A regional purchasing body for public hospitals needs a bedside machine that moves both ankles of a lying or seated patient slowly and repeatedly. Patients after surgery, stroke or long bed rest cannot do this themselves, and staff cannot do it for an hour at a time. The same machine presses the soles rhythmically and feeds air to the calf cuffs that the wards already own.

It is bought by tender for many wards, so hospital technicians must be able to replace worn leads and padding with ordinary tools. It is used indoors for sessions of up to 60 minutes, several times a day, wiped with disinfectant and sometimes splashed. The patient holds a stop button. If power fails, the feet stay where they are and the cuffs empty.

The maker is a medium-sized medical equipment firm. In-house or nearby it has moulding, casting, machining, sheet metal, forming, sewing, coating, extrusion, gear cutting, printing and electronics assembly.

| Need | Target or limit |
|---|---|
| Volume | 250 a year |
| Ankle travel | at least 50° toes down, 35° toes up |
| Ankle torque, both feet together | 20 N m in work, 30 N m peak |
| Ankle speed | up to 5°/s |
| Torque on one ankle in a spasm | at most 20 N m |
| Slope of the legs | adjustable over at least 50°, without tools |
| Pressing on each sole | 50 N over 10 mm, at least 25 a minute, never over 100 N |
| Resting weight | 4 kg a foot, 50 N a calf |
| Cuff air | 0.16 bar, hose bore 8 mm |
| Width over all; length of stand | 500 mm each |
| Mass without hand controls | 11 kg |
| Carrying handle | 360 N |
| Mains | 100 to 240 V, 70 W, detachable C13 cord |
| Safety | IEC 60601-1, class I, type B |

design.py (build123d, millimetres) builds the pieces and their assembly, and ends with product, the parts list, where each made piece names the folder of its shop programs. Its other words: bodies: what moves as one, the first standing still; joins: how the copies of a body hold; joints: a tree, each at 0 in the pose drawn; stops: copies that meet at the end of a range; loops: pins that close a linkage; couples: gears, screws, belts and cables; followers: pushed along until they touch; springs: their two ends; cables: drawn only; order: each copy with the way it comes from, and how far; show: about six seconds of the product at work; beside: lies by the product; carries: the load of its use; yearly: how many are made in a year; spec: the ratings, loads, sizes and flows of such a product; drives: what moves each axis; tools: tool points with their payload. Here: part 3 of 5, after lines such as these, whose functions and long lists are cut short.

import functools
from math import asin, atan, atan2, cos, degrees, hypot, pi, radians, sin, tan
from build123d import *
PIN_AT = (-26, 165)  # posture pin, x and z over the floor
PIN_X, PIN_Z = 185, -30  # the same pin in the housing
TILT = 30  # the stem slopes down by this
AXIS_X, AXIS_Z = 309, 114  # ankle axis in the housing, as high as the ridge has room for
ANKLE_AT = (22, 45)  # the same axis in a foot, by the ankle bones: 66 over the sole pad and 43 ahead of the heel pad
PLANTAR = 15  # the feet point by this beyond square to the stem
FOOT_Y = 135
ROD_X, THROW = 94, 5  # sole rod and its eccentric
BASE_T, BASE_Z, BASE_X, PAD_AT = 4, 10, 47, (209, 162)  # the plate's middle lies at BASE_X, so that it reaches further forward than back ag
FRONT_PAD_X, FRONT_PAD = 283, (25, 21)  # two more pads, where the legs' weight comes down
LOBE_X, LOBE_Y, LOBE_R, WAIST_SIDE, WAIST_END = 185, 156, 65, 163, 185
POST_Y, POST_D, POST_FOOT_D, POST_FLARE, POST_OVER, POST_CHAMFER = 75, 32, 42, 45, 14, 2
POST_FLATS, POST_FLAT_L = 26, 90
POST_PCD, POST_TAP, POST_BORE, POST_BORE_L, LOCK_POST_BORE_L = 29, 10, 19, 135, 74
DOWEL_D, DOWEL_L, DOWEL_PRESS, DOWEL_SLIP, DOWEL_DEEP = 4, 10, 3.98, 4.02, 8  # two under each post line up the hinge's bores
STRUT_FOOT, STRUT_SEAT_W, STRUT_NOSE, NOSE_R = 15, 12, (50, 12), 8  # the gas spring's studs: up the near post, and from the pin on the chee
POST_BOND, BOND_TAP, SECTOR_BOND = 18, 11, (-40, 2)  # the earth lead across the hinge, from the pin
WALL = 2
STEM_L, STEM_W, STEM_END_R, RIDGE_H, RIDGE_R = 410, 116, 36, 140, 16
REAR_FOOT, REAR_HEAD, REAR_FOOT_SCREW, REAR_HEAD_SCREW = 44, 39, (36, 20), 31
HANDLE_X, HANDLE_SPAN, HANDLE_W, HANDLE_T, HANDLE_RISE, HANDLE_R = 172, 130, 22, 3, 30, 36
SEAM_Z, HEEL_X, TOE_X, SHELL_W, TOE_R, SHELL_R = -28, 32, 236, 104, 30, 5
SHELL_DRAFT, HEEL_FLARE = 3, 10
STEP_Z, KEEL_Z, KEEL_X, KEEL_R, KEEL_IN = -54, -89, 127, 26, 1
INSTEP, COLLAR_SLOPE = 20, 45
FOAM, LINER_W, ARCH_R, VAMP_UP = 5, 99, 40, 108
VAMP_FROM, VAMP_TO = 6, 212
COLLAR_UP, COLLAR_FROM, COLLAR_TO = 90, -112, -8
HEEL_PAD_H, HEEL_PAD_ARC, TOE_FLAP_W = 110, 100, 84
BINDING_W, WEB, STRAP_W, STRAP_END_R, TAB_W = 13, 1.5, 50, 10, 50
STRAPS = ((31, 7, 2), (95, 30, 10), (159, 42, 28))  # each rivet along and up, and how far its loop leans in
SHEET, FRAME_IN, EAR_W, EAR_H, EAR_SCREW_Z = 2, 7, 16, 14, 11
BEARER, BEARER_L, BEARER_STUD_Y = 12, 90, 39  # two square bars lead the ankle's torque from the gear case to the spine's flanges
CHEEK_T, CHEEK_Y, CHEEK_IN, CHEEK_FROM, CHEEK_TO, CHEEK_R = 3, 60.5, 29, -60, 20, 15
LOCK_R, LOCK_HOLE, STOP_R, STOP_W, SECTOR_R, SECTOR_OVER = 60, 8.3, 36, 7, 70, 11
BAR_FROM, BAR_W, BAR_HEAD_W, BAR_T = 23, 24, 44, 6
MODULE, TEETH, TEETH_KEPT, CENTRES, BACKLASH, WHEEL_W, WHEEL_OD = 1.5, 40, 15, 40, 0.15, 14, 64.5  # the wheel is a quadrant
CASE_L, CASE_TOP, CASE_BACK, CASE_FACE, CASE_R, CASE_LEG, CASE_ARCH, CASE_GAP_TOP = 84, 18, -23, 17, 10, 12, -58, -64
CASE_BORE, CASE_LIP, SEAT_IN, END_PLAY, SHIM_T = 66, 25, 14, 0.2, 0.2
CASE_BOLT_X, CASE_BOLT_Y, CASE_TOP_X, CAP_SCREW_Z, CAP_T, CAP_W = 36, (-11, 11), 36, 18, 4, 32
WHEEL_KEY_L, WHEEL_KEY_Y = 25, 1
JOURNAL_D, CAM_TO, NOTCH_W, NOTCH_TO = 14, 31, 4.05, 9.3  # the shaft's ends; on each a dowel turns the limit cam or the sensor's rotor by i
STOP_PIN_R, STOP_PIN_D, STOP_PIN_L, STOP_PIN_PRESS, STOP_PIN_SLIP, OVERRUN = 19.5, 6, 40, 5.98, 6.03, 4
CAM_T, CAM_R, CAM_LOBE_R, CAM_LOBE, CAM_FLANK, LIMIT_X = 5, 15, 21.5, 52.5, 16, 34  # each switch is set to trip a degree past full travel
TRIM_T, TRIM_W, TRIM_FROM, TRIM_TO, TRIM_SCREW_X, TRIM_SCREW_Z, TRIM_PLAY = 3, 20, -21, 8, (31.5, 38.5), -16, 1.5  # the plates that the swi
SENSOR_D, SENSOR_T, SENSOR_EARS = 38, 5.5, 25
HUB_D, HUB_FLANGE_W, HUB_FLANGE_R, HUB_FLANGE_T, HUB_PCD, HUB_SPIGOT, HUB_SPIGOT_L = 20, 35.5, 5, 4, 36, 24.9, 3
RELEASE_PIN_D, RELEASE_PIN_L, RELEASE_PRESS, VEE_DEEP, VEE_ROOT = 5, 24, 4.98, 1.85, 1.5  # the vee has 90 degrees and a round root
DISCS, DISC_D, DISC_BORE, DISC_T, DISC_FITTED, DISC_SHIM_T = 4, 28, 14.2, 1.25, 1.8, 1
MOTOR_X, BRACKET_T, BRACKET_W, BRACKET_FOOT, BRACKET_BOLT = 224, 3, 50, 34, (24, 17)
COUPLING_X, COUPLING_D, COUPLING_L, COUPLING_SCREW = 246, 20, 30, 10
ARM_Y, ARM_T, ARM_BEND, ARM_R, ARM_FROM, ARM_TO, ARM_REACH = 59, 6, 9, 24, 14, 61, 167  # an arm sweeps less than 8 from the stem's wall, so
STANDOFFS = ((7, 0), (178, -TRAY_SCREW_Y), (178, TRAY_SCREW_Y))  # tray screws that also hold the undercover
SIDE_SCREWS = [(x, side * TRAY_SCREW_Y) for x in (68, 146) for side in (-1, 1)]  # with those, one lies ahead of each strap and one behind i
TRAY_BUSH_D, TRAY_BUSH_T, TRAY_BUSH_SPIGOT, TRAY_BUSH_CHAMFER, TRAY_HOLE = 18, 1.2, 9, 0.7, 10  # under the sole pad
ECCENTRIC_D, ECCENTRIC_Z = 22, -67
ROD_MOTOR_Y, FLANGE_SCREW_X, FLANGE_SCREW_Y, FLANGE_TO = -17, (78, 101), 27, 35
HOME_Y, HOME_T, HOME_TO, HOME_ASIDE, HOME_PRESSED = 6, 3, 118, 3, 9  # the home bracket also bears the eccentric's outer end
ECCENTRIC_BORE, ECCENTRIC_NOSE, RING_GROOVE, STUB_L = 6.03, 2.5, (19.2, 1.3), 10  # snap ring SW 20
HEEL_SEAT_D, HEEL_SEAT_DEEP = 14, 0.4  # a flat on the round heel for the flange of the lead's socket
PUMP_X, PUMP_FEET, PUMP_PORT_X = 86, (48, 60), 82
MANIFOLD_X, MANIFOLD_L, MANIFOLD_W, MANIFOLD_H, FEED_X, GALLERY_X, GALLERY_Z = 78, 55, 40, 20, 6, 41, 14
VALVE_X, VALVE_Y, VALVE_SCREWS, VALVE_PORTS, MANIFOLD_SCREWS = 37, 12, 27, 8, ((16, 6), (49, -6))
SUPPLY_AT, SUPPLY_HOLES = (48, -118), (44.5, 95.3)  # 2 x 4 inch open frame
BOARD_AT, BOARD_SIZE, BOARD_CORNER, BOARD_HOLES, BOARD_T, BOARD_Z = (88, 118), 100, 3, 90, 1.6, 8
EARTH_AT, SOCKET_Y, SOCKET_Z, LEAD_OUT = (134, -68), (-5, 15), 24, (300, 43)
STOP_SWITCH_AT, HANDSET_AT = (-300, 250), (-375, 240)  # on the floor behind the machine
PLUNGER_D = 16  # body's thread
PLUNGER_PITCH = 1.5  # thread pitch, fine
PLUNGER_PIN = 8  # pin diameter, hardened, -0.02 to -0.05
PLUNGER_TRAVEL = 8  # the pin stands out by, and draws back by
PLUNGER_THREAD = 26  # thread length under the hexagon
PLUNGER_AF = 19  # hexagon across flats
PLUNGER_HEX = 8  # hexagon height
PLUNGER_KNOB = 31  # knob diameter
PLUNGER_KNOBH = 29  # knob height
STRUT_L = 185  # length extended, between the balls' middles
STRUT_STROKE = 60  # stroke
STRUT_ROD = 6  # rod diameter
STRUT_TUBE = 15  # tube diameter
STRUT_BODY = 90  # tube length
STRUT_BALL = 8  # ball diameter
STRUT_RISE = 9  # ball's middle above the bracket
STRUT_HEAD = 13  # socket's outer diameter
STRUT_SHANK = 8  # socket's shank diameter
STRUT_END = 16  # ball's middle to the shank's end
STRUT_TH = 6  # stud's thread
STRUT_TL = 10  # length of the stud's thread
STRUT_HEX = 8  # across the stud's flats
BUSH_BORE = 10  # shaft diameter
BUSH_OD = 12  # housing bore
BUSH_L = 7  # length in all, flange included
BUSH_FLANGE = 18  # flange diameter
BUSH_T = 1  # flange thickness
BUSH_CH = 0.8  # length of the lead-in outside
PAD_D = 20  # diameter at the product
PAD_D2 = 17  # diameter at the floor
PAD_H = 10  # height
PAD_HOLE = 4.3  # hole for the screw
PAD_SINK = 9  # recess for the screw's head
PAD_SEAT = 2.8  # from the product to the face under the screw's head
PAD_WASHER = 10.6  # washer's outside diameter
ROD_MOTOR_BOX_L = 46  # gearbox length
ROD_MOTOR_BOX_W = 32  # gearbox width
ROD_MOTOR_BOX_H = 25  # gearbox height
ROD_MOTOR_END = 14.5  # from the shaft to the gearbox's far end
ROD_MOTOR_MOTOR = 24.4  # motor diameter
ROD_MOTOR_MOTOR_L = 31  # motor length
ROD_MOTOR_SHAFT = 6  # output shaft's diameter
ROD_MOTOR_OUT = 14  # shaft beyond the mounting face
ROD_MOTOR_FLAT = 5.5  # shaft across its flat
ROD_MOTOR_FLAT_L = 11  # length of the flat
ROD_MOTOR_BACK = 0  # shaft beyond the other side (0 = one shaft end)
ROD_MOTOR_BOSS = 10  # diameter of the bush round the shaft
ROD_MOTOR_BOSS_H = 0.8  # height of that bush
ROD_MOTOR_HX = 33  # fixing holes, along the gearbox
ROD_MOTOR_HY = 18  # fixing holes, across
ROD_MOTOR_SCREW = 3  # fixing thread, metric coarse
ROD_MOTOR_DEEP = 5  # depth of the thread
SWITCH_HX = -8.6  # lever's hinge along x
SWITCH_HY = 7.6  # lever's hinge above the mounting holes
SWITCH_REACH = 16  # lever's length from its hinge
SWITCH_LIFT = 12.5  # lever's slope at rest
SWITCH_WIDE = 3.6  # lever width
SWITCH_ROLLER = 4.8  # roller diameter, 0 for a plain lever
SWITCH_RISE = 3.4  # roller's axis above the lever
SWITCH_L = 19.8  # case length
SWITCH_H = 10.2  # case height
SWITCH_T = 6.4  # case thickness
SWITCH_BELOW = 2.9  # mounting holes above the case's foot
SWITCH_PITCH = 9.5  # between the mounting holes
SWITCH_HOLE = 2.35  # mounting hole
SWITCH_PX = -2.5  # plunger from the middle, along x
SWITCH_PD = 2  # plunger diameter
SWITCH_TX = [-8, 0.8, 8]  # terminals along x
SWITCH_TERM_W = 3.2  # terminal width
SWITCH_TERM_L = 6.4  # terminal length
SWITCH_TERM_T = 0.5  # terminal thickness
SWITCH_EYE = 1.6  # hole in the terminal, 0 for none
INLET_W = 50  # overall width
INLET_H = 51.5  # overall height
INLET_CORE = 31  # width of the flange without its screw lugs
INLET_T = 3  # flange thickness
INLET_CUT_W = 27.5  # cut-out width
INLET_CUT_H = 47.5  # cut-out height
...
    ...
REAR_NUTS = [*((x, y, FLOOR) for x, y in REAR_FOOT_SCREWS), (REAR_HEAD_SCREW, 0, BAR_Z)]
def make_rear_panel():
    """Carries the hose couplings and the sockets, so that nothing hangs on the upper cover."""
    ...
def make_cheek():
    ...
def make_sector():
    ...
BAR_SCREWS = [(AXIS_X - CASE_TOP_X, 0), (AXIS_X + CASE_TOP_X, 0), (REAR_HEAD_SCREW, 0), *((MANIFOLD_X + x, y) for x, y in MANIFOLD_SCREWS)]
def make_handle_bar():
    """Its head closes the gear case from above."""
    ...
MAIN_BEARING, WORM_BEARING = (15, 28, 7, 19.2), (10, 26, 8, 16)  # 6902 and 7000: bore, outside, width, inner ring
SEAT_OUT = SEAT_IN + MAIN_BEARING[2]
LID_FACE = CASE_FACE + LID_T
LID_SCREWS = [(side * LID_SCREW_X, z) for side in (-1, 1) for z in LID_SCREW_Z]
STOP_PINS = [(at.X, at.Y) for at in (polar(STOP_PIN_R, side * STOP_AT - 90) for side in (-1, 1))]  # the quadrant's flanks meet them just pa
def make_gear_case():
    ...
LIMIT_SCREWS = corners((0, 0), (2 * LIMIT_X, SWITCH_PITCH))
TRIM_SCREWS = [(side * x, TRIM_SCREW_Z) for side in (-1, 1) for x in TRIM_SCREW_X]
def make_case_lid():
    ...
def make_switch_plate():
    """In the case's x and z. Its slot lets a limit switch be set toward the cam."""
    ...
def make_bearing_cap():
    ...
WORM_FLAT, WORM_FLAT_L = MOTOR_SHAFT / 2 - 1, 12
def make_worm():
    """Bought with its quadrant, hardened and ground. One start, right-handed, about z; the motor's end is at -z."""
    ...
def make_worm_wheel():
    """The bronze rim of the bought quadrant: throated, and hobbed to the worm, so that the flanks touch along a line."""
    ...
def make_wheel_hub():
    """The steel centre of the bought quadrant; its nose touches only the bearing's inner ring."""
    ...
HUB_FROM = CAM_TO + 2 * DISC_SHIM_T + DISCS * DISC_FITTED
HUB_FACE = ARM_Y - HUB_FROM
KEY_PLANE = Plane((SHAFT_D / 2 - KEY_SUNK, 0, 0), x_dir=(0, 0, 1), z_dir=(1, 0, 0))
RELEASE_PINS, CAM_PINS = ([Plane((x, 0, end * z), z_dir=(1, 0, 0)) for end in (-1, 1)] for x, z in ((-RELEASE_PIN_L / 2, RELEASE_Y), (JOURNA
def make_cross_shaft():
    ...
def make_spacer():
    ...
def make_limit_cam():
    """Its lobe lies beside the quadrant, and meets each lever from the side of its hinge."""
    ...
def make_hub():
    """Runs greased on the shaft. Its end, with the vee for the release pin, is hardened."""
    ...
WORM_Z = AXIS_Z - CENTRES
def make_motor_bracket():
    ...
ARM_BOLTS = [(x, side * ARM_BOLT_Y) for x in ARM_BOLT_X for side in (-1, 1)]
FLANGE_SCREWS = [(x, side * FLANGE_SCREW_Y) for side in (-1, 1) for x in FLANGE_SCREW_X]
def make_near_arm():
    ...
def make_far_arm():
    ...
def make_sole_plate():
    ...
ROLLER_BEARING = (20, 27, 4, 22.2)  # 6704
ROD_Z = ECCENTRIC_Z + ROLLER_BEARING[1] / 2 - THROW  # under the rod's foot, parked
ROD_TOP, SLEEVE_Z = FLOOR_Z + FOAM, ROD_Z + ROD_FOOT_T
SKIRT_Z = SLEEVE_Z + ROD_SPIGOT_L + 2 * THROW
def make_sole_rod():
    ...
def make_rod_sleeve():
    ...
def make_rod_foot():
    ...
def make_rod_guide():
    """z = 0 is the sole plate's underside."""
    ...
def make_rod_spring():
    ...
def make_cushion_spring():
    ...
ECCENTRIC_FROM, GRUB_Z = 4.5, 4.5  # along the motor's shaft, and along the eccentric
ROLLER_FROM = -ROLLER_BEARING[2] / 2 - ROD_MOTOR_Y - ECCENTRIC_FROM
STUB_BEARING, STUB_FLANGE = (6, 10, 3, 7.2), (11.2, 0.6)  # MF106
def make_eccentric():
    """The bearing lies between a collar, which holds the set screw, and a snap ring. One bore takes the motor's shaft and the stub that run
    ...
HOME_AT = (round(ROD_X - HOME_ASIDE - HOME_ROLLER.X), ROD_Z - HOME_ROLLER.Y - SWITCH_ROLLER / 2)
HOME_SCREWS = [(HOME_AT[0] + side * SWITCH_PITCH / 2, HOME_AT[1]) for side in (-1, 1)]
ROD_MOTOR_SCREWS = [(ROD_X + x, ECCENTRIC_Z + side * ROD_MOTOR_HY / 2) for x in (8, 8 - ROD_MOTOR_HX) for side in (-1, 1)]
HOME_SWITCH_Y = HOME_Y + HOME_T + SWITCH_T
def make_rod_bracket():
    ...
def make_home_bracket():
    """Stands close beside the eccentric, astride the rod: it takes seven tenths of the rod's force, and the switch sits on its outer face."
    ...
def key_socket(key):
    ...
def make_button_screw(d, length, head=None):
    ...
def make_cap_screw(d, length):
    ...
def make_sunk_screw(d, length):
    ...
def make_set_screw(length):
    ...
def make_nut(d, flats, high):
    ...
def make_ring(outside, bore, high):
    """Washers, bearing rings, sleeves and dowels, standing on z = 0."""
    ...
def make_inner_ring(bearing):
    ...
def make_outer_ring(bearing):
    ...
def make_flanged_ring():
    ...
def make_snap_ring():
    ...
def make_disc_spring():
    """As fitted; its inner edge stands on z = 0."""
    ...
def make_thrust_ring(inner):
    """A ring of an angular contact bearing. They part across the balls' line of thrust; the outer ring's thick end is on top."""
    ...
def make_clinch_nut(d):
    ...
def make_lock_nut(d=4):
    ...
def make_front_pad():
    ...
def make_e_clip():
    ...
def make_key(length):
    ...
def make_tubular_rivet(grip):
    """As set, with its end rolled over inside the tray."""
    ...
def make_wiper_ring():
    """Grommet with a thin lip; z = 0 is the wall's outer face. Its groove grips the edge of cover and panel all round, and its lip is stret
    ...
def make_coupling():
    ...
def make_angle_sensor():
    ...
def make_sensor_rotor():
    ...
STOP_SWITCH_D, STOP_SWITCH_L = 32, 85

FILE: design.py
def make_stop_grip():
    with BuildPart() as grip:
        Cylinder(STOP_SWITCH_D / 2, STOP_SWITCH_L, align=LOW)
        fillet(grip.edges().sort_by(Axis.Z)[0], 12)
    return grip.part


def make_stop_button():
    with BuildPart() as button:
        Cylinder(14 / 2, 6, align=LOW)
        with Locations((0, 0, 6)):
            Cylinder(28 / 2, 9, align=LOW)
        fillet(button.edges().sort_by(Axis.Z)[-1], 5)
    return button.part


HANDSET = (150, 62, 22)


def make_handset():
    """Display, and keys for start, mode, speed, range, air and time; its lead leaves at x = 0."""
    with BuildPart() as handset:
        with BuildSketch():
            RectangleRounded(*HANDSET[:2], 16, align=(Align.MIN, Align.CENTER))
        extrude(amount=HANDSET[2])
        fillet(handset.edges().filter_by(Plane.XY), 4)
        with Locations((118, 0, HANDSET[2])):
            Box(32, 42, 1, mode=Mode.SUBTRACT)
        with Locations((56, 0, HANDSET[2])), GridLocations(24, 24, 3, 2):
            Cylinder(14 / 2, 2)
    return handset.part


def make_power_supply():
    """Open frame, 2 x 4 inch: mains header at +y, 24 V header at -y."""
    with BuildPart() as supply:
        Box(50.8, 101.6, 1.6, align=LOW)
        with GridLocations(*SUPPLY_HOLES, 2, 2):
            Hole(3.3 / 2)
        for at, size in (((0, -4), (28, 26, 24)), ((-22, 4), (4, 50, 26)), ((22, -14), (4, 36, 24)), ((-6, 33), (18, 12, 18)), ((0, 45), (12, 8, 11)), ((0, -45), (16, 8, 11))):
            with Locations(at):
                Box(*size, align=LOW)
        for at, diameter, high in (((10, 20), 18, 26), ((-8, -30), 10, 20), ((5, -30), 10, 20)):
            with Locations(at):
                Cylinder(diameter / 2, high, align=LOW)
    return supply.part


def make_ring_terminal():
    with BuildPart() as terminal:
        Cylinder(8 / 2, 0.8, align=LOW)
        with Locations((6, 0)):
            Box(12, 4, 0.8, align=LOW)
        with Locations(Plane((9, 0, 2.4), z_dir=(1, 0, 0))):
            Cylinder(4.4 / 2, 9, align=LOW)
        Hole(4.3 / 2)
    return terminal.part


def make_plunger_body():
    with BuildPart() as body:
        Cylinder(PLUNGER_D / 2, PLUNGER_THREAD, align=(Align.CENTER, Align.CENTER, Align.MAX))
        chamfer(body.edges().group_by(Axis.Z)[0], 0.6 * PLUNGER_PITCH)
        with BuildSketch():
            RegularPolygon(PLUNGER_AF / 2, 6, major_radius=False)
        extrude(amount=PLUNGER_HEX)
        Cylinder(PLUNGER_PIN / 2 + 0.03, 4 * PLUNGER_THREAD, mode=Mode.SUBTRACT)
    return body.part


def make_plunger_plunger():
    low, r = PLUNGER_HEX + 0.3, PLUNGER_KNOB / 2  # the knob's underside
    with BuildPart() as plunger:
        with Locations((0, 0, -PLUNGER_THREAD - PLUNGER_TRAVEL)):
            Cylinder(PLUNGER_PIN / 2, PLUNGER_THREAD + PLUNGER_TRAVEL + low + 1, align=(Align.CENTER, Align.CENTER, Align.MIN))
        chamfer(plunger.edges().group_by(Axis.Z)[0], 0.08 * PLUNGER_PIN)
        with BuildSketch(Plane.XZ):
            with BuildLine():
                neck = Spline((0.62 * r, low), (0.94 * r, low + 0.55 * PLUNGER_KNOBH), tangents=((-0.1, 1), (1, 0.9)))
                rim = ThreePointArc(neck @ 1, (r, low + 0.65 * PLUNGER_KNOBH), (0.93 * r, low + 0.76 * PLUNGER_KNOBH))
                crown = Spline(rim @ 1, (0, low + PLUNGER_KNOBH), tangents=((-0.6, 0.5), (-1, 0)))
                Polyline(crown @ 1, (0, low), neck @ 0)
            make_face()
        revolve(axis=Axis.Z)
    return plunger.part


def ball_socket(x, way):
    """At x, with its shank pointing that way."""
    with BuildPart() as socket:
        with Locations((x, 0, STRUT_RISE - 0.3 * STRUT_BALL)):
            Cylinder(STRUT_HEAD / 2, STRUT_BALL, align=LOW)
        fillet(socket.faces().sort_by(Axis.Z)[-1].edges(), 0.15 * STRUT_BALL)
        with Locations(Location((x + way * 0.4 * STRUT_HEAD, 0, STRUT_RISE), (0, 90 * way, 0))):
            Cylinder(STRUT_SHANK / 2, STRUT_END - 0.4 * STRUT_HEAD, align=LOW)
        with Locations((x, 0, STRUT_RISE)):
            Sphere(STRUT_BALL / 2 + 0.1, mode=Mode.SUBTRACT)
    return socket.part


def make_strut_stud():
    with BuildPart() as stud:
        extrude(key_socket(STRUT_HEX), amount=0.35 * STRUT_RISE)
        Cylinder(0.27 * STRUT_BALL, STRUT_RISE, align=LOW)
        Cylinder(STRUT_TH / 2, STRUT_TL, align=HIGH)
        with Locations((0, 0, STRUT_RISE)):
            Sphere(STRUT_BALL / 2)
    return stud.part


def make_strut_tube():
    with BuildPart() as tube:
        with Locations(Location((STRUT_END, 0, STRUT_RISE), (0, 90, 0))):
            Cylinder(STRUT_TUBE / 2, STRUT_BODY, align=LOW)
        fillet(tube.faces().sort_by(Axis.X)[0].edges(), 0.2 * STRUT_TUBE)
        fillet(tube.faces().sort_by(Axis.X)[-1].edges(), 0.1 * STRUT_TUBE)
        with Locations(Location((STRUT_END + STRUT_BODY - 0.6 * STRUT_TUBE, 0, STRUT_RISE), (0, 90, 0))):
            Torus(STRUT_TUBE / 2 + 0.6, 1.2, mode=Mode.SUBTRACT)  # the groove rolled in to hold the rod's guide
        with Locations(Location((STRUT_END + STRUT_BODY, 0, STRUT_RISE), (0, 90, 0))):
            Cylinder(STRUT_ROD / 2 + 0.1, STRUT_BODY - 6, align=HIGH, mode=Mode.SUBTRACT)
        add(ball_socket(0, 1))
    return tube.part


def make_strut_rod():
    with BuildPart() as rod:
        with Locations(Location((STRUT_L - STRUT_END, 0, STRUT_RISE), (0, 90, 0))):
            Cylinder(STRUT_ROD / 2, STRUT_L - 2 * STRUT_END - 8 - STRUT_STROKE, align=HIGH)
        add(ball_socket(STRUT_L, -1))
    return rod.part


def make_bush_bush():
    with BuildPart() as bush:
        with Locations((0, 0, BUSH_T - BUSH_L)):
            Cylinder(BUSH_OD / 2, BUSH_L, align=(Align.CENTER, Align.CENTER, Align.MIN))
        chamfer(bush.edges().filter_by(GeomType.CIRCLE).sort_by(Axis.Z)[0], BUSH_CH, BUSH_CH * tan(radians(30)), reference=bush.faces().filter_by(GeomType.CYLINDER)[0])
        Cylinder(BUSH_FLANGE / 2, BUSH_T, align=(Align.CENTER, Align.CENTER, Align.MIN))
        Cylinder(BUSH_BORE / 2, 3 * BUSH_L, mode=Mode.SUBTRACT)
        rims = bush.edges().filter_by(GeomType.CIRCLE)
        chamfer(rims.group_by(Axis.Z)[-1].sort_by(SortBy.RADIUS)[0], 0.3 * BUSH_T)
        fillet(rims.group_by(Axis.Z)[-1].sort_by(SortBy.RADIUS)[-1], 0.2 * BUSH_T)
    return bush.part


def make_pad_foot():
    with BuildPart() as foot:
        with Locations((0, 0, -PAD_H / 2)):
            Cone(PAD_D2 / 2, PAD_D / 2, PAD_H)
        fillet(foot.edges().group_by(Axis.Z)[0], 0.08 * PAD_H + 0.3)
        with Locations((0, 0, -PAD_H / 2)):
            Cylinder(PAD_HOLE / 2, PAD_H, mode=Mode.SUBTRACT)
        with Locations((0, 0, -(PAD_H + PAD_SEAT) / 2)):
            Cylinder(PAD_SINK / 2, PAD_H - PAD_SEAT, mode=Mode.SUBTRACT)
        with Locations((0, 0, 0.5 - PAD_SEAT)):
            Cylinder(PAD_WASHER / 2, 1, mode=Mode.SUBTRACT)  # the washer, moulded in
    return foot.part


def make_pad_washer():
    with BuildPart() as washer:
        with Locations((0, 0, 0.5 - PAD_SEAT)):
            Cylinder(PAD_WASHER / 2, 1)
            Cylinder(PAD_HOLE / 2, 1, mode=Mode.SUBTRACT)
    return washer.part


def make_rod_motor_gearbox():
    mid = ROD_MOTOR_END - ROD_MOTOR_BOX_L / 2
    with BuildPart() as gearbox:
        with Locations((mid, 0, -ROD_MOTOR_BOX_H / 2)):
            Box(ROD_MOTOR_BOX_L, ROD_MOTOR_BOX_W, ROD_MOTOR_BOX_H)
        fillet(gearbox.edges().filter_by(Axis.Z), 3)
        with BuildSketch(Plane.XY.offset(-2)):
            with Locations((mid, 0)):
                RectangleRounded(ROD_MOTOR_BOX_L, ROD_MOTOR_BOX_W, 3)
                RectangleRounded(ROD_MOTOR_BOX_L - 0.8, ROD_MOTOR_BOX_W - 0.8, 2.6, mode=Mode.SUBTRACT)
        extrude(amount=-0.4, mode=Mode.SUBTRACT)  # the joint under the cover plate
        with Locations((0, 0, ROD_MOTOR_BOSS_H / 2)):
            Cylinder(ROD_MOTOR_BOSS / 2, ROD_MOTOR_BOSS_H)
        with Locations((0, 0, -ROD_MOTOR_BOX_H / 2)):
            Cylinder(ROD_MOTOR_SHAFT / 2 + 0.05, 2 * ROD_MOTOR_BOX_H, mode=Mode.SUBTRACT)
        with Locations(*[(mid + x * ROD_MOTOR_HX / 2, y * ROD_MOTOR_HY / 2, -ROD_MOTOR_DEEP / 2) for x in (-1, 1) for y in (-1, 1)]):
            Cylinder(ROD_MOTOR_SCREW / 2, ROD_MOTOR_DEEP, mode=Mode.SUBTRACT)
    return gearbox.part


def make_rod_motor_motor():
    back = ROD_MOTOR_END - ROD_MOTOR_BOX_L - ROD_MOTOR_MOTOR_L
    with BuildPart() as motor:
        with Locations(Location((back + ROD_MOTOR_MOTOR_L / 2, 0, -ROD_MOTOR_BOX_H / 2), (0, 90, 0))):
            Cylinder(ROD_MOTOR_MOTOR / 2, ROD_MOTOR_MOTOR_L)
        fillet(motor.faces().sort_by(Axis.X)[0].edges(), 1.5)
        with Locations(Location((back - 1.2, 0, -ROD_MOTOR_BOX_H / 2), (0, 90, 0))):
            Cylinder(ROD_MOTOR_MOTOR * 0.2, 2.4)  # the rear bearing
    return motor.part


def make_rod_motor_tags():
    back = ROD_MOTOR_END - ROD_MOTOR_BOX_L - ROD_MOTOR_MOTOR_L
    with BuildPart() as tags:
        with Locations((back - 4, ROD_MOTOR_MOTOR * 0.33, -ROD_MOTOR_BOX_H / 2), (back - 4, -ROD_MOTOR_MOTOR * 0.33, -ROD_MOTOR_BOX_H / 2)):
            Box(8, 0.5, 2.8)
            Cylinder(0.6, 3, rotation=(90, 0, 0), mode=Mode.SUBTRACT)
    return tags.part


def make_rod_motor_shaft():
    with BuildPart() as shaft:
        with Locations((0, 0, (ROD_MOTOR_OUT - ROD_MOTOR_BOX_H - ROD_MOTOR_BACK) / 2)):
            Cylinder(ROD_MOTOR_SHAFT / 2, ROD_MOTOR_OUT + ROD_MOTOR_BOX_H + ROD_MOTOR_BACK)
        chamfer(shaft.edges().filter_by(GeomType.CIRCLE), 0.4)
        with Locations((ROD_MOTOR_FLAT, 0, ROD_MOTOR_OUT - ROD_MOTOR_FLAT_L / 2)):
            Box(ROD_MOTOR_SHAFT, ROD_MOTOR_SHAFT, ROD_MOTOR_FLAT_L, mode=Mode.SUBTRACT)
        if ROD_MOTOR_BACK:
            with Locations((ROD_MOTOR_FLAT, 0, ROD_MOTOR_FLAT_L / 2 - ROD_MOTOR_BOX_H - ROD_MOTOR_BACK)):
                Box(ROD_MOTOR_SHAFT, ROD_MOTOR_SHAFT, ROD_MOTOR_FLAT_L, mode=Mode.SUBTRACT)
    return shaft.part


def make_switch_case():
    top = SWITCH_H - SWITCH_BELOW
    with BuildPart() as case:
        with Locations((0, top - SWITCH_H / 2, SWITCH_T / 2)):
            Box(SWITCH_L, SWITCH_H, SWITCH_T)
        chamfer(case.edges().filter_by(Axis.Z), 0.4)
        with Locations((-SWITCH_PITCH / 2, 0, SWITCH_T / 2), (SWITCH_PITCH / 2, 0, SWITCH_T / 2)):
            Cylinder(SWITCH_HOLE / 2, SWITCH_T, mode=Mode.SUBTRACT)
        with Locations((SWITCH_PX, top - 1.4, SWITCH_T / 2)):
            Box(SWITCH_PD + 0.9, 2.8, SWITCH_PD + 0.1, mode=Mode.SUBTRACT)  # the plunger's guide
        with Locations((SWITCH_HX, SWITCH_HY, SWITCH_T / 2)):
            Cylinder(0.65, SWITCH_WIDE + 0.2, mode=Mode.SUBTRACT)  # groove for the lever's hinge
        with BuildSketch(Plane.XY.offset(SWITCH_T - 1.2)):
            with Locations((0, top - SWITCH_H / 2)):
                Rectangle(SWITCH_L, SWITCH_H)
                Rectangle(SWITCH_L - 0.4, SWITCH_H - 0.4, mode=Mode.SUBTRACT)
        extrude(amount=0.15, mode=Mode.SUBTRACT)  # joint of case and cover
    return case.part

def make_switch_lever():
    under = (SWITCH_PX - SWITCH_HX) * tan(radians(SWITCH_LIFT)) + SWITCH_HY  # the lever's height over the plunger
    foot = SWITCH_H - SWITCH_BELOW - 1
    with BuildPart() as lever:
        with Locations(Location((SWITCH_HX, SWITCH_HY, SWITCH_T / 2), (0, 0, SWITCH_LIFT))):
            Cylinder(0.6, SWITCH_WIDE)  # rolled end, the hinge
            with Locations((SWITCH_REACH / 2, 0, 0)):
                Box(SWITCH_REACH, 0.3, SWITCH_WIDE)
            if SWITCH_ROLLER:
                with Locations((SWITCH_REACH, SWITCH_RISE / 2 + 0.3, SWITCH_WIDE / 2 - 0.15), (SWITCH_REACH, SWITCH_RISE / 2 + 0.3, 0.15 - SWITCH_WIDE / 2)):
                    Box(2, SWITCH_RISE + 0.9, 0.3)  # ears
                with Locations((SWITCH_REACH, SWITCH_RISE, 0)):
                    Cylinder(SWITCH_ROLLER / 2, SWITCH_WIDE - 0.6)
                    Cylinder(0.6, SWITCH_WIDE + 0.4)
        with Locations(Location((SWITCH_PX, (under - 0.1 + foot) / 2, SWITCH_T / 2), (90, 0, 0))):
            Cylinder(SWITCH_PD / 2, under - 0.1 - foot)  # the plunger, which follows the lever
    return lever.part


def make_switch_terminals():
    with BuildPart() as tabs:
        with Locations(*[(x, -SWITCH_BELOW - SWITCH_TERM_L / 2, SWITCH_T / 2) for x in SWITCH_TX]):
            Box(SWITCH_TERM_T, SWITCH_TERM_L, SWITCH_TERM_W)
        if SWITCH_EYE:
            with Locations(*[Location((x, -SWITCH_BELOW - SWITCH_TERM_L + 2.2, SWITCH_T / 2), (0, 90, 0)) for x in SWITCH_TX]):
                Cylinder(SWITCH_EYE / 2, 2, mode=Mode.SUBTRACT)
    return tabs.part


def make_inlet_inlet():
    floor = INLET_T - 16.5  # the pins stand on it
    with BuildPart() as inlet:
        with BuildSketch():
            RectangleRounded(INLET_CORE, INLET_H, 2)
            for x in INLET_SCREWS:
                with Locations((x, 0)):
                    Circle(INLET_W / 2 - abs(x))
            make_hull()
        extrude(amount=INLET_T)
        with BuildSketch():
            RectangleRounded(INLET_CUT_W - 0.4, INLET_CUT_H - 0.4, INLET_CUT_R + 0.3)
        extrude(amount=-INLET_BEHIND)
        with BuildSketch(Plane.XY.offset(INLET_T)):
            with Locations((0, INLET_INLET_Y)):
                Polygon((-12.3, -8.3), (12.3, -8.3), (12.3, 3.3), (7.3, 8.3), (-7.3, 8.3), (-12.3, 3.3), align=None)
        extrude(amount=-16.5, mode=Mode.SUBTRACT)
        with Locations((-7, INLET_INLET_Y - 2, floor - 0.5), (7, INLET_INLET_Y - 2, floor - 0.5), (0, INLET_INLET_Y + 2, floor - 0.5)):
            Box(2, 4, 15.5, align=(Align.CENTER, Align.CENTER, Align.MIN))
        with Locations((-7, INLET_INLET_Y - 2, -INLET_BEHIND), (7, INLET_INLET_Y - 2, -INLET_BEHIND), (0, INLET_INLET_Y + 2, -INLET_BEHIND), *[(x, INLET_SWITCH_Y + y, -INLET_BEHIND) for x in (-4, 4) for y in (-3.5, 3.5)]):
            Box(0.8, INLET_TAB, 2 * INLET_TAB_L)
        with Locations((0, INLET_SWITCH_Y, INLET_T)):
            Box(19.2, 13, 18, mode=Mode.SUBTRACT)  # the rocker's well
        for x in INLET_SCREWS:
            with Locations((x, 0, INLET_T)):
                CounterSinkHole(INLET_SCREW / 2, 3.2)
        for side in INLET_CLIPS:  # snaps that spring out behind the panel
            with BuildSketch(Plane.XZ):
                Polygon((side * (INLET_CUT_W / 2 - 0.5), -INLET_PANEL - 0.1), (side * (INLET_CUT_W / 2 + 1), -INLET_PANEL - 0.1), (side * (INLET_CUT_W / 2 - 0.5), -INLET_PANEL - 7), align=None)
            extrude(amount=4, both=True)
        for y in INLET_FUSE_Y:
            with BuildSketch(Plane.XY.offset(INLET_T)):
                with Locations((0, y)):
                    Rectangle(24, 8)
                    Rectangle(23, 7, mode=Mode.SUBTRACT)
                with Locations((0, y - 3)):
                    Rectangle(7, 2)  # notch to pull the drawer out
            extrude(amount=-1.5, mode=Mode.SUBTRACT)
    return inlet.part


def make_inlet_rocker():
    with BuildPart() as rocker:
        with BuildSketch(Plane.XZ):
            Polygon((-8.8, 3.2), (0, 1.8), (8.8, 3.2), (8.2, -3), (-8.2, -3), align=None)
        extrude(amount=6.3, both=True)
    return rocker.part.moved(Location((0, INLET_SWITCH_Y, INLET_T - 1), (0, -INLET_TILT, 0)))


def buffer_helper(studs, nuts):
    low = (Align.CENTER, Align.CENTER, Align.MIN)
    with BuildPart() as plate:
        Cylinder(BUFFER_D / 2 - 0.3, BUFFER_PLATE, align=low)
        for length in studs:
            with Locations((0, 0, -length)):
                Cylinder(BUFFER_THREAD / 2, length + 0.1, align=low)
            chamfer(plate.faces().sort_by(Axis.Z)[0].edges(), 0.12 * BUFFER_THREAD)
        for depth in nuts:  # a closed bush, riveted in the plate and buried in the rubber
            Cylinder(0.78 * BUFFER_THREAD, depth + 1, align=low)
            Cylinder(BUFFER_THREAD / 2, depth, align=low, mode=Mode.SUBTRACT)
    return plate.part


def make_buffer_lower_plate():
    return buffer_helper(BUFFER_LOW_STUD, BUFFER_LOW_NUT)


def make_buffer_rubber_body():
    with BuildPart() as rubber:
        with Locations((0, 0, BUFFER_H / 2)):
            Cylinder(BUFFER_D / 2, BUFFER_H - 2 * BUFFER_PLATE)
        for depth in BUFFER_LOW_NUT:
            Cylinder(0.78 * BUFFER_THREAD + 0.02, 2 * depth + 2.04, mode=Mode.SUBTRACT)
        for depth in BUFFER_TOP_NUT:
            with Locations((0, 0, BUFFER_H)):
                Cylinder(0.78 * BUFFER_THREAD + 0.02, 2 * depth + 2.04, mode=Mode.SUBTRACT)
    return rubber.part


def make_buffer_upper_plate():
    with BuildPart() as plate:
        with Locations(Location((0, 0, BUFFER_H), (180, 0, 0))):
            add(buffer_helper(BUFFER_TOP_STUD, BUFFER_TOP_NUT))
    return plate.part


def make_barb_fitting(hose=BARB_HOSE, over=BARB_BARB, tail=BARB_BARB_L, bore=BARB_BORE):
    with BuildPart() as fitting:
        with BuildSketch():
            RegularPolygon(BARB_HEX / 2, 6, major_radius=False)
        extrude(amount=BARB_HEX_H)
        Cone(BARB_HEX * 0.475 + 1.732 * BARB_HEX_H, BARB_HEX * 0.475, BARB_HEX_H, align=(Align.CENTER, Align.CENTER, Align.MIN), mode=Mode.INTERSECT)  # corners turned off
        with Locations((0, 0, -BARB_PITCH)):
            Cylinder(BARB_D / 2, BARB_L - BARB_PITCH, align=(Align.CENTER, Align.CENTER, Align.MAX))
        chamfer(fitting.edges().group_by(Axis.Z)[0], 0.6 * BARB_PITCH)
        Cylinder(BARB_D / 2 - 0.65 * BARB_PITCH, BARB_PITCH, align=(Align.CENTER, Align.CENTER, Align.MAX))  # the thread's run-out
        neck = 0.2 * tail  # a plain neck, then the barbs
        pitch = (tail - neck) / BARB_N
        with Locations((0, 0, BARB_HEX_H)):
            Cylinder(hose / 2, neck, align=(Align.CENTER, Align.CENTER, Align.MIN))
        with Locations(*[(0, 0, BARB_HEX_H + neck + k * pitch) for k in range(BARB_N)]):
            Cone(over / 2, hose / 2 - 0.1, pitch, align=(Align.CENTER, Align.CENTER, Align.MIN))
        Cylinder(bore / 2, 3 * BARB_H, mode=Mode.SUBTRACT)
    return fitting.part


def make_motor_gearbox():
    with BuildPart() as box:
        with Locations((0, 0, -MOTOR_GEAR / 2)):
            Cylinder(MOTOR_D / 2, MOTOR_GEAR)
        chamfer(box.edges(), 0.4)
        with BuildSketch(Plane.XY.offset(-MOTOR_DEEP - 1), Plane.XY.offset(2 - MOTOR_GEAR)):
            Circle(MOTOR_D / 2)
            Circle(MOTOR_D / 2 - 0.4, mode=Mode.SUBTRACT)
        extrude(amount=0.5, mode=Mode.SUBTRACT)  # joints of front cover, ring gear and motor flange
        with Locations((0, 0, MOTOR_BH / 2)):
            Cylinder(MOTOR_BOSS / 2, MOTOR_BH)
        with PolarLocations(MOTOR_PCD / 2, MOTOR_N, 45):
            Cylinder(MOTOR_MS / 2, 2 * MOTOR_DEEP, mode=Mode.SUBTRACT)
        Cylinder(MOTOR_SHAFT / 2 + 0.1, 2 * MOTOR_DEEP, mode=Mode.SUBTRACT)
    return box.part


def make_motor_motor():
    end = -MOTOR_GEAR - MOTOR_CAN
    with BuildPart() as motor:
        with Locations((0, 0, end + MOTOR_CAN / 2)):
            Cylinder(MOTOR_MOTOR / 2, MOTOR_CAN)
        fillet(motor.edges().group_by(Axis.Z)[0], MOTOR_MOTOR * 0.03)
        with Locations((0, 0, end + MOTOR_CAN * 0.45)):
            Cylinder(MOTOR_MOTOR / 2 + 0.08, MOTOR_CAN * 0.6)  # flux ring rolled round the can
        with Locations((0, 0, end - 1)):
            Cylinder(MOTOR_MOTOR * 0.16, 2)  # rear bearing
        with Locations((MOTOR_MOTOR * 0.33, 0, end - 2.5), (-MOTOR_MOTOR * 0.33, 0, end - 2.5)):
            Box(0.5, MOTOR_MOTOR * 0.09, 7)  # terminals
    return motor.part


def make_motor_shaft():
    with BuildPart() as shaft:
        with Locations((0, 0, (MOTOR_E - MOTOR_DEEP) / 2)):
            Cylinder(MOTOR_SHAFT / 2, MOTOR_E + MOTOR_DEEP)
        chamfer(shaft.edges().group_by(Axis.Z)[-1], 0.4)
        with Locations((MOTOR_FLAT, 0, MOTOR_E - MOTOR_CUT / 2)):
            Box(MOTOR_SHAFT, MOTOR_SHAFT, MOTOR_CUT, mode=Mode.SUBTRACT)  # the flat
    return shaft.part


def make_lead_socket(pins):
    """z = 0 is the wall's outer face. The live one on the stem has sleeves, and the one on the heel has pins."""
    with BuildPart() as socket:
        Cylinder(LEAD_FLANGE[0] / 2, LEAD_FLANGE[1], align=LOW)
        Cylinder(LEAD_BODY / 2, LEAD_TAIL, align=HIGH)
        with Locations((0, 0, LEAD_FLANGE[1])):
            Cylinder(LEAD_THREAD / 2, LEAD_MATE, align=LOW if pins else HIGH, mode=Mode.ADD if pins else Mode.SUBTRACT)
    return socket.part


def make_lead_plug(pins):
    """Moulded elbow, as it sits on its socket; the cord leaves along x through a ribbed bend guard."""
    with BuildPart() as plug:
        with Locations((0, 0, LEAD_FLANGE[1])):
            Cylinder(LEAD_BODY / 2, LEAD_ELBOW - LEAD_FLANGE[1] + LEAD_BODY / 2, align=LOW)
            fillet(plug.edges().sort_by(Axis.Z)[-1], 2)
            Cylinder(LEAD_THREAD / 2, LEAD_MATE, align=HIGH if pins else LOW, mode=Mode.ADD if pins else Mode.SUBTRACT)
        with Locations(Plane((LEAD_ARM - LEAD_GUARD, 0, LEAD_ELBOW), z_dir=(1, 0, 0))):
            Cylinder(LEAD_THREAD / 2, LEAD_ARM - LEAD_GUARD, align=HIGH)
            Cylinder(LEAD_D / 2 + 0.5, LEAD_GUARD, align=LOW)
        for k in range(1, 5):
            with Locations(Plane((LEAD_ARM - LEAD_GUARD + 3.5 * k, 0, LEAD_ELBOW), z_dir=(1, 0, 0))):
                Cylinder(LEAD_THREAD / 2 - 0.25 * k, 2, align=HIGH)
    return plug.part


# ---------------------------------------------------------------- Where things lie
def facing(at, way, x_dir=None):
    """A place whose z points that way."""
    return Location(Plane(at, x_dir=x_dir, z_dir=way) if x_dir else Plane(at, z_dir=way))


UP, DOWN, AHEAD, BACK, FAR, NEAR = (0, 0, 1), (0, 0, -1), (1, 0, 0), (-1, 0, 0), (0, 1, 0), (0, -1, 0)
SIDES = (-1, 1)
WORLD = Location()
POSTS = [Location((PIN_AT[0], side * POST_Y, BASE_Z + BASE_T)) for side in SIDES]
PADS = [Location((x, y, BASE_Z)) for x, y in corners((BASE_X, 0), (2 * PAD_AT[0], 2 * PAD_AT[1]))]
FRONT_PADS = [Location((FRONT_PAD_X, side * LOBE_Y, BASE_Z)) for side in SIDES]
PIN = facing((PIN_AT[0], 0, PIN_AT[1]), FAR, AHEAD)
PLUNGER = POSTS[1] * facing((0, POST_FLATS / 2, POST_PIN - LOCK_R), FAR, UP)
HINGE = Location((PIN_AT[0], 0, PIN_AT[1]), (0, TILT, 0))
HOUSING = HINGE * Location((-PIN_X, 0, -PIN_Z))
STRUT_BALLS = [(HINGE * Location((STRUT_NOSE[0], STRUT_Y, STRUT_NOSE[1]))).position, (POSTS[0] * Location((0, STRUT_SEAT, STRUT_FOOT))).position]
STRUT_ENDS = [facing(at, FAR, STRUT_BALLS[1] - STRUT_BALLS[0]) for at in STRUT_BALLS]  # it bears the housing's weight in every posture, and damps it
CASE = HOUSING * Location((AXIS_X, 0, AXIS_Z))
WORM = CASE * facing((0, 0, -CENTRES), AHEAD, UP)
CAPS = [CASE * facing((end * CASE_L / 2, 0, -CENTRES), (end, 0, 0), FAR) for end in SIDES]
WORM_BEARINGS = [cap * Location((0, 0, -WORM_BEARING[2] - SHIM_T)) for cap in CAPS]
MOTOR = HOUSING * facing((MOTOR_X, 0, WORM_Z), AHEAD, FAR)
COUPLING = HOUSING * facing((COUPLING_X, 0, WORM_Z), AHEAD, UP)
SENSOR = CASE * facing((0, CASE_BACK, 0), NEAR, AHEAD)
SWITCH_Y = LID_FACE + TRIM_T + SWITCH_T
TRIMS = [CASE * facing((0, LID_FACE + TRIM_T, 0), NEAR, AHEAD), CASE * facing((0, LID_FACE, 0), FAR, BACK)]
LIMITS = [CASE * facing((LIMIT_X, SWITCH_Y, 0), NEAR, UP), CASE * facing((-LIMIT_X, SWITCH_Y, 0), NEAR, UP) * Location((0, 0, SWITCH_T), (180, 0, 0))]
ANKLE = CASE * Location((0, 0, 0), (0, PLANTAR - 90, 0))
SHAFT = ANKLE * facing((0, 0, 0), FAR, AHEAD)
MAIN_BEARINGS = [SHAFT * Location((0, 0, z)) for z in (-SEAT_OUT, SEAT_IN)]
HUBS = [ANKLE * facing((0, side * HUB_FROM, 0), (0, side, 0), AHEAD) for side in SIDES]
STACKS = [ANKLE * facing((0, side * CAM_TO, 0), (0, side, 0), AHEAD) for side in SIDES]
DISC_PLACES = [facing((0, 0, DISC_SHIM_T + (k + k % 2) * DISC_FITTED), DOWN if k % 2 else UP) for k in range(DISCS)]
ARMS = ANKLE * Location((-ANKLE_AT[0], 0, -ANKLE_AT[1]))
FEET = [ARMS * Location((0, side * FOOT_Y, 0)) for side in SIDES]
ROD_MOTORS = [foot * facing((ROD_X, ROD_MOTOR_Y, ECCENTRIC_Z), FAR, AHEAD) for foot in FEET]
ROD_SHAFTS = [motor * Location((0, 0, 0), 90) for motor in ROD_MOTORS]
ROLLERS = [shaft * Location((THROW, 0, ECCENTRIC_FROM + ROLLER_FROM)) for shaft in ROD_SHAFTS]
STUBS = [foot * facing((ROD_X, HOME_Y - STUB_FLANGE[1], ECCENTRIC_Z), FAR, AHEAD) for foot in FEET]
HOMES = [foot * facing((HOME_AT[0], HOME_SWITCH_Y, HOME_AT[1]), NEAR, AHEAD) for foot in FEET]
LEVER = Location((SWITCH_HX, SWITCH_HY), -HOME_PRESSED) * Location((-SWITCH_HX, -SWITCH_HY))
HEEL_LEAN = degrees(atan(slope(HEEL_FLARE) + slope(SHELL_DRAFT)))
HEEL_PAD_AT = Location((HEEL_X - SHELL_W / 2 + WALL, 0, SEAM_Z), (0, -HEEL_LEAN, 0)) * Location((HEEL_PAD_R, 0, HEEL_PAD_H / 2 + 2 * FOAM))
PANELS = [HOUSING * Location(WIPERS[0].offset(-WALL)), HOUSING * Location(WIPERS[1]) * Location((0, 0, 0), (0, 180, 0))]
STEM_SOCKETS = [HOUSING * Location(wall) * Location((0, 0, 0), -90) for wall in LEAD_EXITS]  # the cord leaves the stem downward, and the heel upward
HEEL_SOCKETS = [foot * Location(lead_entry(-side)) * Location((0, 0, -HEEL_SEAT_DEEP), 90) for foot, side in zip(FEET, SIDES)]
EAR_NUTS = [HOUSING * Location(wall.offset(-WALL - SHEET)) * Location((0, 0, 0), (180, 0, 0)) for wall in EAR_SCREWS]
BUFFERS = [HOUSING * Location((x, y, FLOOR)) for x, y in PUMP_BUFFERS]
PUMP = HOUSING * Location((PUMP_X, 0, FLOOR + BUFFER_H))
MANIFOLD = HOUSING * Location((MANIFOLD_X, 0, BAR_Z - MANIFOLD_H))
VALVES = [MANIFOLD * facing((VALVE_X, side * VALVE_Y, 0), DOWN, AHEAD) for side in SIDES]
BARBS = [MANIFOLD * facing((0, y, GALLERY_Z), BACK, UP) for y in (-VALVE_Y, VALVE_Y)] + [MANIFOLD * facing((FEED_X, 0, 0), DOWN, AHEAD)]
SENSOR_PORT = MANIFOLD * facing((0, 0, GALLERY_Z), BACK, UP)
SUPPLY = HOUSING * Location((*SUPPLY_AT, BOARD_Z))
BOARD = HOUSING * Location((*BOARD_AT, BOARD_Z))
EARTH = HOUSING * Location((*EARTH_AT, SHEET), 180)
BONDS = [HINGE * facing((SECTOR_BOND[0], CHEEK_Y, SECTOR_BOND[1]), FAR, DOWN), POSTS[1] * facing((0, POST_FLATS / 2, POST_PIN - POST_BOND), FAR, BACK)]
SOCKET_PLACES = [HOUSING * Location(plane.offset(-SHEET)) for plane in SOCKETS]
STOP_SWITCH = facing((*STOP_SWITCH_AT, STOP_SWITCH_D / 2), FAR, UP)
HANDSET_PLACE = Location((*HANDSET_AT, 0), 90)


def each(frames, places, z=0):
    """Every place in every frame, lifted along its own z."""
    return [frame * Location(place) * Location((0, 0, z)) for frame in frames for place in places]


def from_below(points, z):
    return [facing((x, y, z), DOWN) for x, y in points]


def circle_of(diameter, count, first):
    return [polar(diameter / 2, first + 360 * k / count) for k in range(count)]


def laid(piece, places):
    return [place * piece for place in places]


if __name__ == "__main__":
    assembly = Compound(children=[
        Location((BASE_X, 0, BASE_Z)) * make_base_plate(),  # Base plate-1
        *laid(make_pad_foot(), PADS),  # Rubber pad
        *laid(make_pad_washer(), PADS),  # Pad washer
        *laid(make_button_screw(4, 8), each(PADS, from_below([(0, 0)], -PAD_SEAT))),  # Pad screw
        *laid(make_front_pad(), FRONT_PADS),  # Front pad
        POSTS[0] * make_post(),  # Post-1
        POSTS[1] * make_lock_post(),  # Lock post-1
        *laid(make_ring(DOWEL_D, 0, DOWEL_L), each(POSTS, DOWELS, -BASE_T)),  # Post dowel
        *laid(make_button_screw(5, 12), each(POSTS, from_below([(p.X, p.Y) for p in circle_of(POST_PCD, 3, 0)], -BASE_T))),  # Post screw
        PIN * make_hinge_pin(),  # Hinge pin-1
        *laid(make_e_clip(), each([PIN], [(0, 0, -CLIP_Y - 1.05), (0, 0, CLIP_Y + 0.05)])),  # Pin clip
        PLUNGER * make_plunger_body(),  # Plunger body-1
        PLUNGER * make_plunger_plunger(),  # Plunger knob-1
        POSTS[1] * facing((0, POST_FLATS / 2, POST_PIN - STOP_R), FAR) * make_cap_screw(6, 35),  # Stop screw-1
        HINGE * make_cheek(),  # Cheek-1
        HINGE * make_sector(),  # Sector-1
        *laid(make_bush_bush(), [HINGE * facing((0, side * CHEEK_Y, 0), (0, side, 0)) for side in SIDES]),  # Hinge bush
        *laid(make_strut_stud(), STRUT_ENDS),  # Gas spring stud
        STRUT_ENDS[0] * make_strut_tube(),  # Gas spring tube-1
        STRUT_ENDS[1] * Location((-STRUT_L, 0, 0)) * make_strut_rod(),  # Gas spring rod-1
        STRUT_ENDS[0] * facing((0, 0, -CHEEK_T), DOWN) * make_lock_nut(STRUT_TH),  # Gas spring nut-1
        *laid(make_button_screw(6, 12), each([HOUSING], from_below(CHEEK_BOLTS, -CHEEK_T))),  # Cheek screw
        HOUSING * make_frame_plate(),  # Frame plate-1
        HOUSING * Location((0, 0, SHEET)) * make_spine(),  # Spine-1
        *laid(make_clinch_nut(6), each([HOUSING], CHEEK_BOLTS, FLOOR)),  # Cheek nut
        *laid(make_clinch_nut(5), each([HOUSING], from_below(BRACKET_BOLTS, 0))),  # Bracket nut
        *laid(make_clinch_nut(4), each([HOUSING], PAN_SCREWS, SHEET)),  # Lower cover nut
        *laid(make_clinch_nut(4), EAR_NUTS),  # Ear nut
        HOUSING * make_lower_cover(),  # Lower cover-1
        *laid(make_button_screw(4, 6), each([HOUSING], from_below(PAN_SCREWS, -WALL))),  # Lower cover screw
        HOUSING * make_upper_cover(),  # Upper cover-1
        *laid(make_button_screw(4, 6), each([HOUSING], COVER_SCREWS)),  # Cover screw
        *laid(make_stem_panel(), PANELS),  # Stem panel
        *laid(make_button_screw(4, 6), each([HOUSING], PANEL_SCREWS)),  # Panel screw
        HOUSING * Location((HANDLE_X, 0, RIDGE_H)) * make_handle(),  # Handle-1
        *laid(make_button_screw(6, 12, (16, 3.5, 4)), each([HOUSING], HANDLE_SCREWS, HANDLE_T)),  # Handle screw
        HOUSING * Location((0, 0, BAR_Z)) * make_handle_bar(),  # Handle bar-1
        *laid(make_sunk_screw(4, 12), each([HOUSING], BAR_SCREWS, BAR_Z + BAR_T)),  # Bar screw
        HOUSING * make_rear_panel(),  # Rear panel-1
        *laid(make_clinch_nut(4), each([HOUSING], [*REAR_NUTS[:2], facing((REAR_HEAD_SCREW, 0, BAR_Z - SHEET), DOWN)])),  # Rear panel nut
        *laid(make_button_screw(4, 8), each([HOUSING], from_below(REAR_FOOT_SCREWS, 0))),  # Rear panel screw
        CASE * make_gear_case(),  # Gear case-1
        *laid(make_bearer(), each([HOUSING], BEARERS, FLOOR)),  # Bearer
        *laid(make_ring(5, 0, 25), each([HOUSING], BEARER_STUDS, SHEET)),  # Bearer stud
        *laid(make_lock_nut(5), each([HOUSING], BEARER_STUDS, FLOOR + BEARER)),  # Bearer nut
        *laid(make_button_screw(6, 25), each([HOUSING], from_below(CASE_BOLTS, 0))),  # Case screw
        CASE * make_case_lid(),  # Case lid-1
        *laid(make_sunk_screw(4, 12), [CASE * facing((x, LID_FACE, z), FAR) for x, z in LID_SCREWS]),  # Lid screw
        *laid(make_ring(STOP_PIN_D, 0, STOP_PIN_L), [CASE * facing((x, STOP_PIN_L / 2, z), NEAR) for x, z in STOP_PINS]),  # Stop pin
        *laid(make_bearing_cap(), CAPS),  # Bearing cap
        *laid(make_button_screw(4, 10), each(CAPS, [(0, -CAP_SCREW_Z), (0, CAP_SCREW_Z)], CAP_T)),  # Cap screw
        WORM * make_worm(),  # Worm-1
        *laid(make_thrust_ring(True), WORM_BEARINGS),  # Worm bearing inner
        *laid(make_thrust_ring(False), WORM_BEARINGS),  # Worm bearing outer
        *laid(make_ring(WORM_BEARING[1] - 0.1, 19, SHIM_T), each(CAPS, [(0, 0, -SHIM_T)])),  # Worm shim
        COUPLING * make_coupling(),  # Coupling-1
        *laid(make_set_screw(6), [COUPLING * facing((WORM_FLAT + 6, 0, end * COUPLING_SCREW), AHEAD) for end in SIDES]),  # Coupling screw
        MOTOR * make_motor_gearbox(),  # Gear head-1
        MOTOR * make_motor_motor(),  # Ankle motor-1
        MOTOR * Location((0, 0, 0), 90) * make_motor_shaft(),  # Gear head shaft-1
        *laid(make_cap_screw(3, 8), each([MOTOR], circle_of(MOTOR_PCD, MOTOR_N, 45), BRACKET_T)),  # Motor screw
        HOUSING * Location((MOTOR_X, 0, FLOOR)) * make_motor_bracket(),  # Motor bracket-1
        *laid(make_button_screw(5, 10), each([HOUSING], BRACKET_BOLTS, FLOOR + BRACKET_T)),  # Bracket screw
        SHAFT * make_cross_shaft(),  # Cross shaft-1
        SHAFT * make_worm_wheel(),  # Worm wheel-1
        SHAFT * make_wheel_hub(),  # Wheel hub-1
        SHAFT * Location(KEY_PLANE) * Location((WHEEL_KEY_Y, 0)) * make_key(WHEEL_KEY_L),  # Wheel key-1
        *laid(make_ring(DOWEL_D, 0, DOWEL_L), each([SHAFT], CAM_PINS)),  # Cam pin
        *laid(make_inner_ring(MAIN_BEARING), MAIN_BEARINGS),  # Main bearing inner
        *laid(make_outer_ring(MAIN_BEARING), MAIN_BEARINGS),  # Main bearing outer
        SHAFT * Location((0, 0, SEAT_OUT)) * make_spacer(),  # Spacer-1
        SHAFT * Location((0, 0, CAM_TO - CAM_T)) * make_limit_cam(),  # Limit cam-1
        *laid(make_switch_plate(), TRIMS),  # Switch plate
        *laid(make_button_screw(3, 8), [CASE * facing((x, LID_FACE + TRIM_T, z), FAR) for x, z in TRIM_SCREWS]),  # Switch plate screw
        *laid(make_switch_case(), LIMITS),  # Limit switch
        *laid(make_switch_lever(), LIMITS),  # Limit lever
        *laid(make_switch_terminals(), LIMITS),  # Limit terminals
        *laid(make_cap_screw(2, 8), [CASE * facing((x, SWITCH_Y, z), FAR) for x, z in LIMIT_SCREWS]),  # Limit screw
        SENSOR * make_angle_sensor(),  # Angle sensor-1
        ANKLE * facing((0, CASE_BACK, 0), NEAR, AHEAD) * make_sensor_rotor(),  # Sensor rotor-1
        *laid(make_button_screw(3, 6), each([SENSOR], [(-SENSOR_EARS, 0), (SENSOR_EARS, 0)], 2)),  # Sensor screw
        *laid(make_wiper_ring(), each([HOUSING], WIPERS)),  # Wiper ring
        *laid(make_ring(HUB_D, JOURNAL_D, DISC_SHIM_T), each(STACKS, [(0, 0, 0), (0, 0, HUB_FROM - CAM_TO - DISC_SHIM_T)])),  # Disc shim
        *laid(make_disc_spring(), each(STACKS, DISC_PLACES)),  # Disc spring
        *laid(make_hub(), HUBS),  # Hub
        *laid(make_ring(RELEASE_PIN_D, 0, RELEASE_PIN_L), each([SHAFT], RELEASE_PINS)),  # Release pin
        ARMS * make_near_arm(),  # Near arm-1
        ARMS * make_far_arm(),  # Far arm-1
        *laid(make_button_screw(5, 10), each(HUBS, circle_of(HUB_PCD, 4, 45), HUB_FACE + ARM_T)),  # Arm screw

        *laid(make_sole_plate(), each(FEET, [(0, 0, PLATE_Z)])),  # Sole plate
        *laid(make_sunk_screw(5, 10), each(FEET, ARM_BOLTS, SEAM_Z)),  # Sole screw
        *laid(make_rod_guide(), each(FEET, [(ROD_X, 0, PLATE_Z)])),  # Rod guide
        *laid(make_rod_sleeve(), each(FEET, [(ROD_X, 0, SLEEVE_Z)])),  # Rod sleeve
        *laid(make_rod_foot(), each(FEET, [(ROD_X, 0, ROD_Z)])),  # Rod foot
        *laid(make_sole_rod(), each(FEET, [(ROD_X, 0, SKIRT_Z)])),  # Sole rod
        *laid(make_cushion_spring(), each(FEET, [(ROD_X, 0, SLEEVE_Z)])),  # Cushion spring
        *laid(make_rod_spring(), each(FEET, [(ROD_X, 0, SLEEVE_Z)])),  # Rod spring
        *laid(make_rod_bracket(), FEET),  # Rod bracket
        *laid(make_rod_motor_gearbox(), ROD_MOTORS),  # Rod gearbox
        *laid(make_rod_motor_motor(), ROD_MOTORS),  # Rod motor
        *laid(make_rod_motor_tags(), ROD_MOTORS),  # Rod motor tags
        *laid(make_rod_motor_shaft(), ROD_SHAFTS),  # Rod motor shaft
        *laid(make_button_screw(3, 6), each(FEET, [facing((x, ROD_MOTOR_Y + SHEET, z), FAR) for x, z in ROD_MOTOR_SCREWS])),  # Rod motor screw
        *laid(make_eccentric(), each(ROD_SHAFTS, [(0, 0, ECCENTRIC_FROM)])),  # Eccentric
        *laid(make_inner_ring(ROLLER_BEARING), ROLLERS),  # Eccentric bearing inner
        *laid(make_outer_ring(ROLLER_BEARING), ROLLERS),  # Eccentric bearing outer
        *laid(make_snap_ring(), each(ROLLERS, [(0, 0, ROLLER_BEARING[2] + 0.05)])),  # Eccentric ring
        *laid(make_ring(STUB_BEARING[0], 0, STUB_L), each(STUBS, [(0, 0, STUB_BEARING[2] - STUB_L)])),  # Stub
        *laid(make_inner_ring(STUB_BEARING), STUBS),  # Stub bearing inner
        *laid(make_flanged_ring(), STUBS),  # Stub bearing outer
        *laid(make_set_screw(8), each(ROD_SHAFTS, [facing((ROD_MOTOR_FLAT - ROD_MOTOR_SHAFT / 2 + 8, 0, ECCENTRIC_FROM + GRUB_Z), AHEAD)])),  # Eccentric screw
        *laid(make_home_bracket(), FEET),  # Home bracket
        *laid(make_switch_case(), HOMES),  # Home switch
        *laid(make_switch_lever(), each(HOMES, [LEVER])),  # Home lever
        *laid(make_switch_terminals(), HOMES),  # Home terminals
        *laid(make_cap_screw(2, 10), each(FEET, [facing((x, HOME_SWITCH_Y, z), FAR) for x, z in HOME_SCREWS])),  # Home screw
        *laid(make_clinch_nut(4), each(FEET, from_below(FLANGE_SCREWS[:2], PLATE_Z - SHEET) + from_below(FLANGE_SCREWS[2:], PLATE_Z - HOME_T))),  # Flange nut
        *laid(make_sunk_screw(4, 10), each(FEET, FLANGE_SCREWS, SEAM_Z)),  # Flange screw
        *laid(make_foot_tray(), FEET),  # Foot tray
        *laid(make_tray_bush(), each(FEET, TRAY_BUSHES, FLOOR_Z)),  # Tray bush
        *laid(make_sunk_screw(4, 16), each(FEET, STANDOFFS, FLOOR_Z + TRAY_BUSH_T)),  # Tray screw
        *laid(make_sunk_screw(4, 8), each(FEET, SIDE_SCREWS, FLOOR_Z + TRAY_BUSH_T)),  # Tray side screw
        *laid(make_nut(4, 7, PLATE_Z - KEEL_Z - WALL), each(FEET, UNDERCOVER_SCREWS[:1], WALL)),  # Heel standoff
        *laid(make_nut(4, 7, PLATE_Z - STEP_Z - WALL), each(FEET, UNDERCOVER_SCREWS[1:], WALL)),  # Toe standoff
        FEET[0] * make_near_undercover(),  # Near undercover-1
        FEET[1] * make_far_undercover(),  # Far undercover-1
        *laid(make_button_screw(4, 8), each(FEET, [facing(at, DOWN) for at in UNDERCOVER_SCREWS])),  # Undercover screw
        *laid(make_lead_socket(False), STEM_SOCKETS),  # Stem socket
        *laid(make_nut(LEAD_BODY, *LEAD_NUT), each(STEM_SOCKETS, [(0, 0, -WALL - LEAD_NUT[1])])),  # Stem socket nut
        *laid(make_lead_plug(True), STEM_SOCKETS),  # Stem plug
        *laid(make_lead_socket(True), HEEL_SOCKETS),  # Heel socket
        *laid(make_nut(LEAD_BODY, *LEAD_NUT), each(HEEL_SOCKETS, [(0, 0, -WALL - LEAD_NUT[1])])),  # Heel socket nut
        *laid(make_lead_plug(False), HEEL_SOCKETS),  # Heel plug
        *laid(make_tab(), each(FEET, TAB_PLANES)),  # Tab
        *laid(make_tubular_rivet(WEB + WALL), each(FEET, TAB_PLANES, WEB)),  # Tab rivet
        *laid(make_tubular_rivet(WALL + 0.1), each(FEET, HEEL_RIVETS)),  # Heel rivet
        *laid(make_loop(), each(FEET, [loop_place(number, side) for number in range(len(STRAPS)) for side in SIDES])),  # Loop
        *laid(make_sole_pad(), FEET),  # Sole pad
        *laid(make_heel_pad(), each(FEET, [HEEL_PAD_AT])),  # Heel pad
        *laid(make_vamp(), FEET),  # Vamp
        *laid(make_vamp_flap(), FEET),  # Vamp flap
        *laid(make_collar(), FEET),  # Collar
        *laid(make_collar_flap(), FEET),  # Collar flap
        *laid(make_vamp_binding(), each(FEET, [sloped(INSTEP, VAMP_TO - BINDING_W / 2)])),  # Vamp binding
        *laid(make_vamp_flap_binding(), each(FEET, [sloped(INSTEP, VAMP_TO - BINDING_W / 2)])),  # Vamp flap binding
        *laid(make_collar_binding(), each(FEET, [sloped(COLLAR_SLOPE, COLLAR_FROM + BINDING_W / 2)])),  # Collar binding
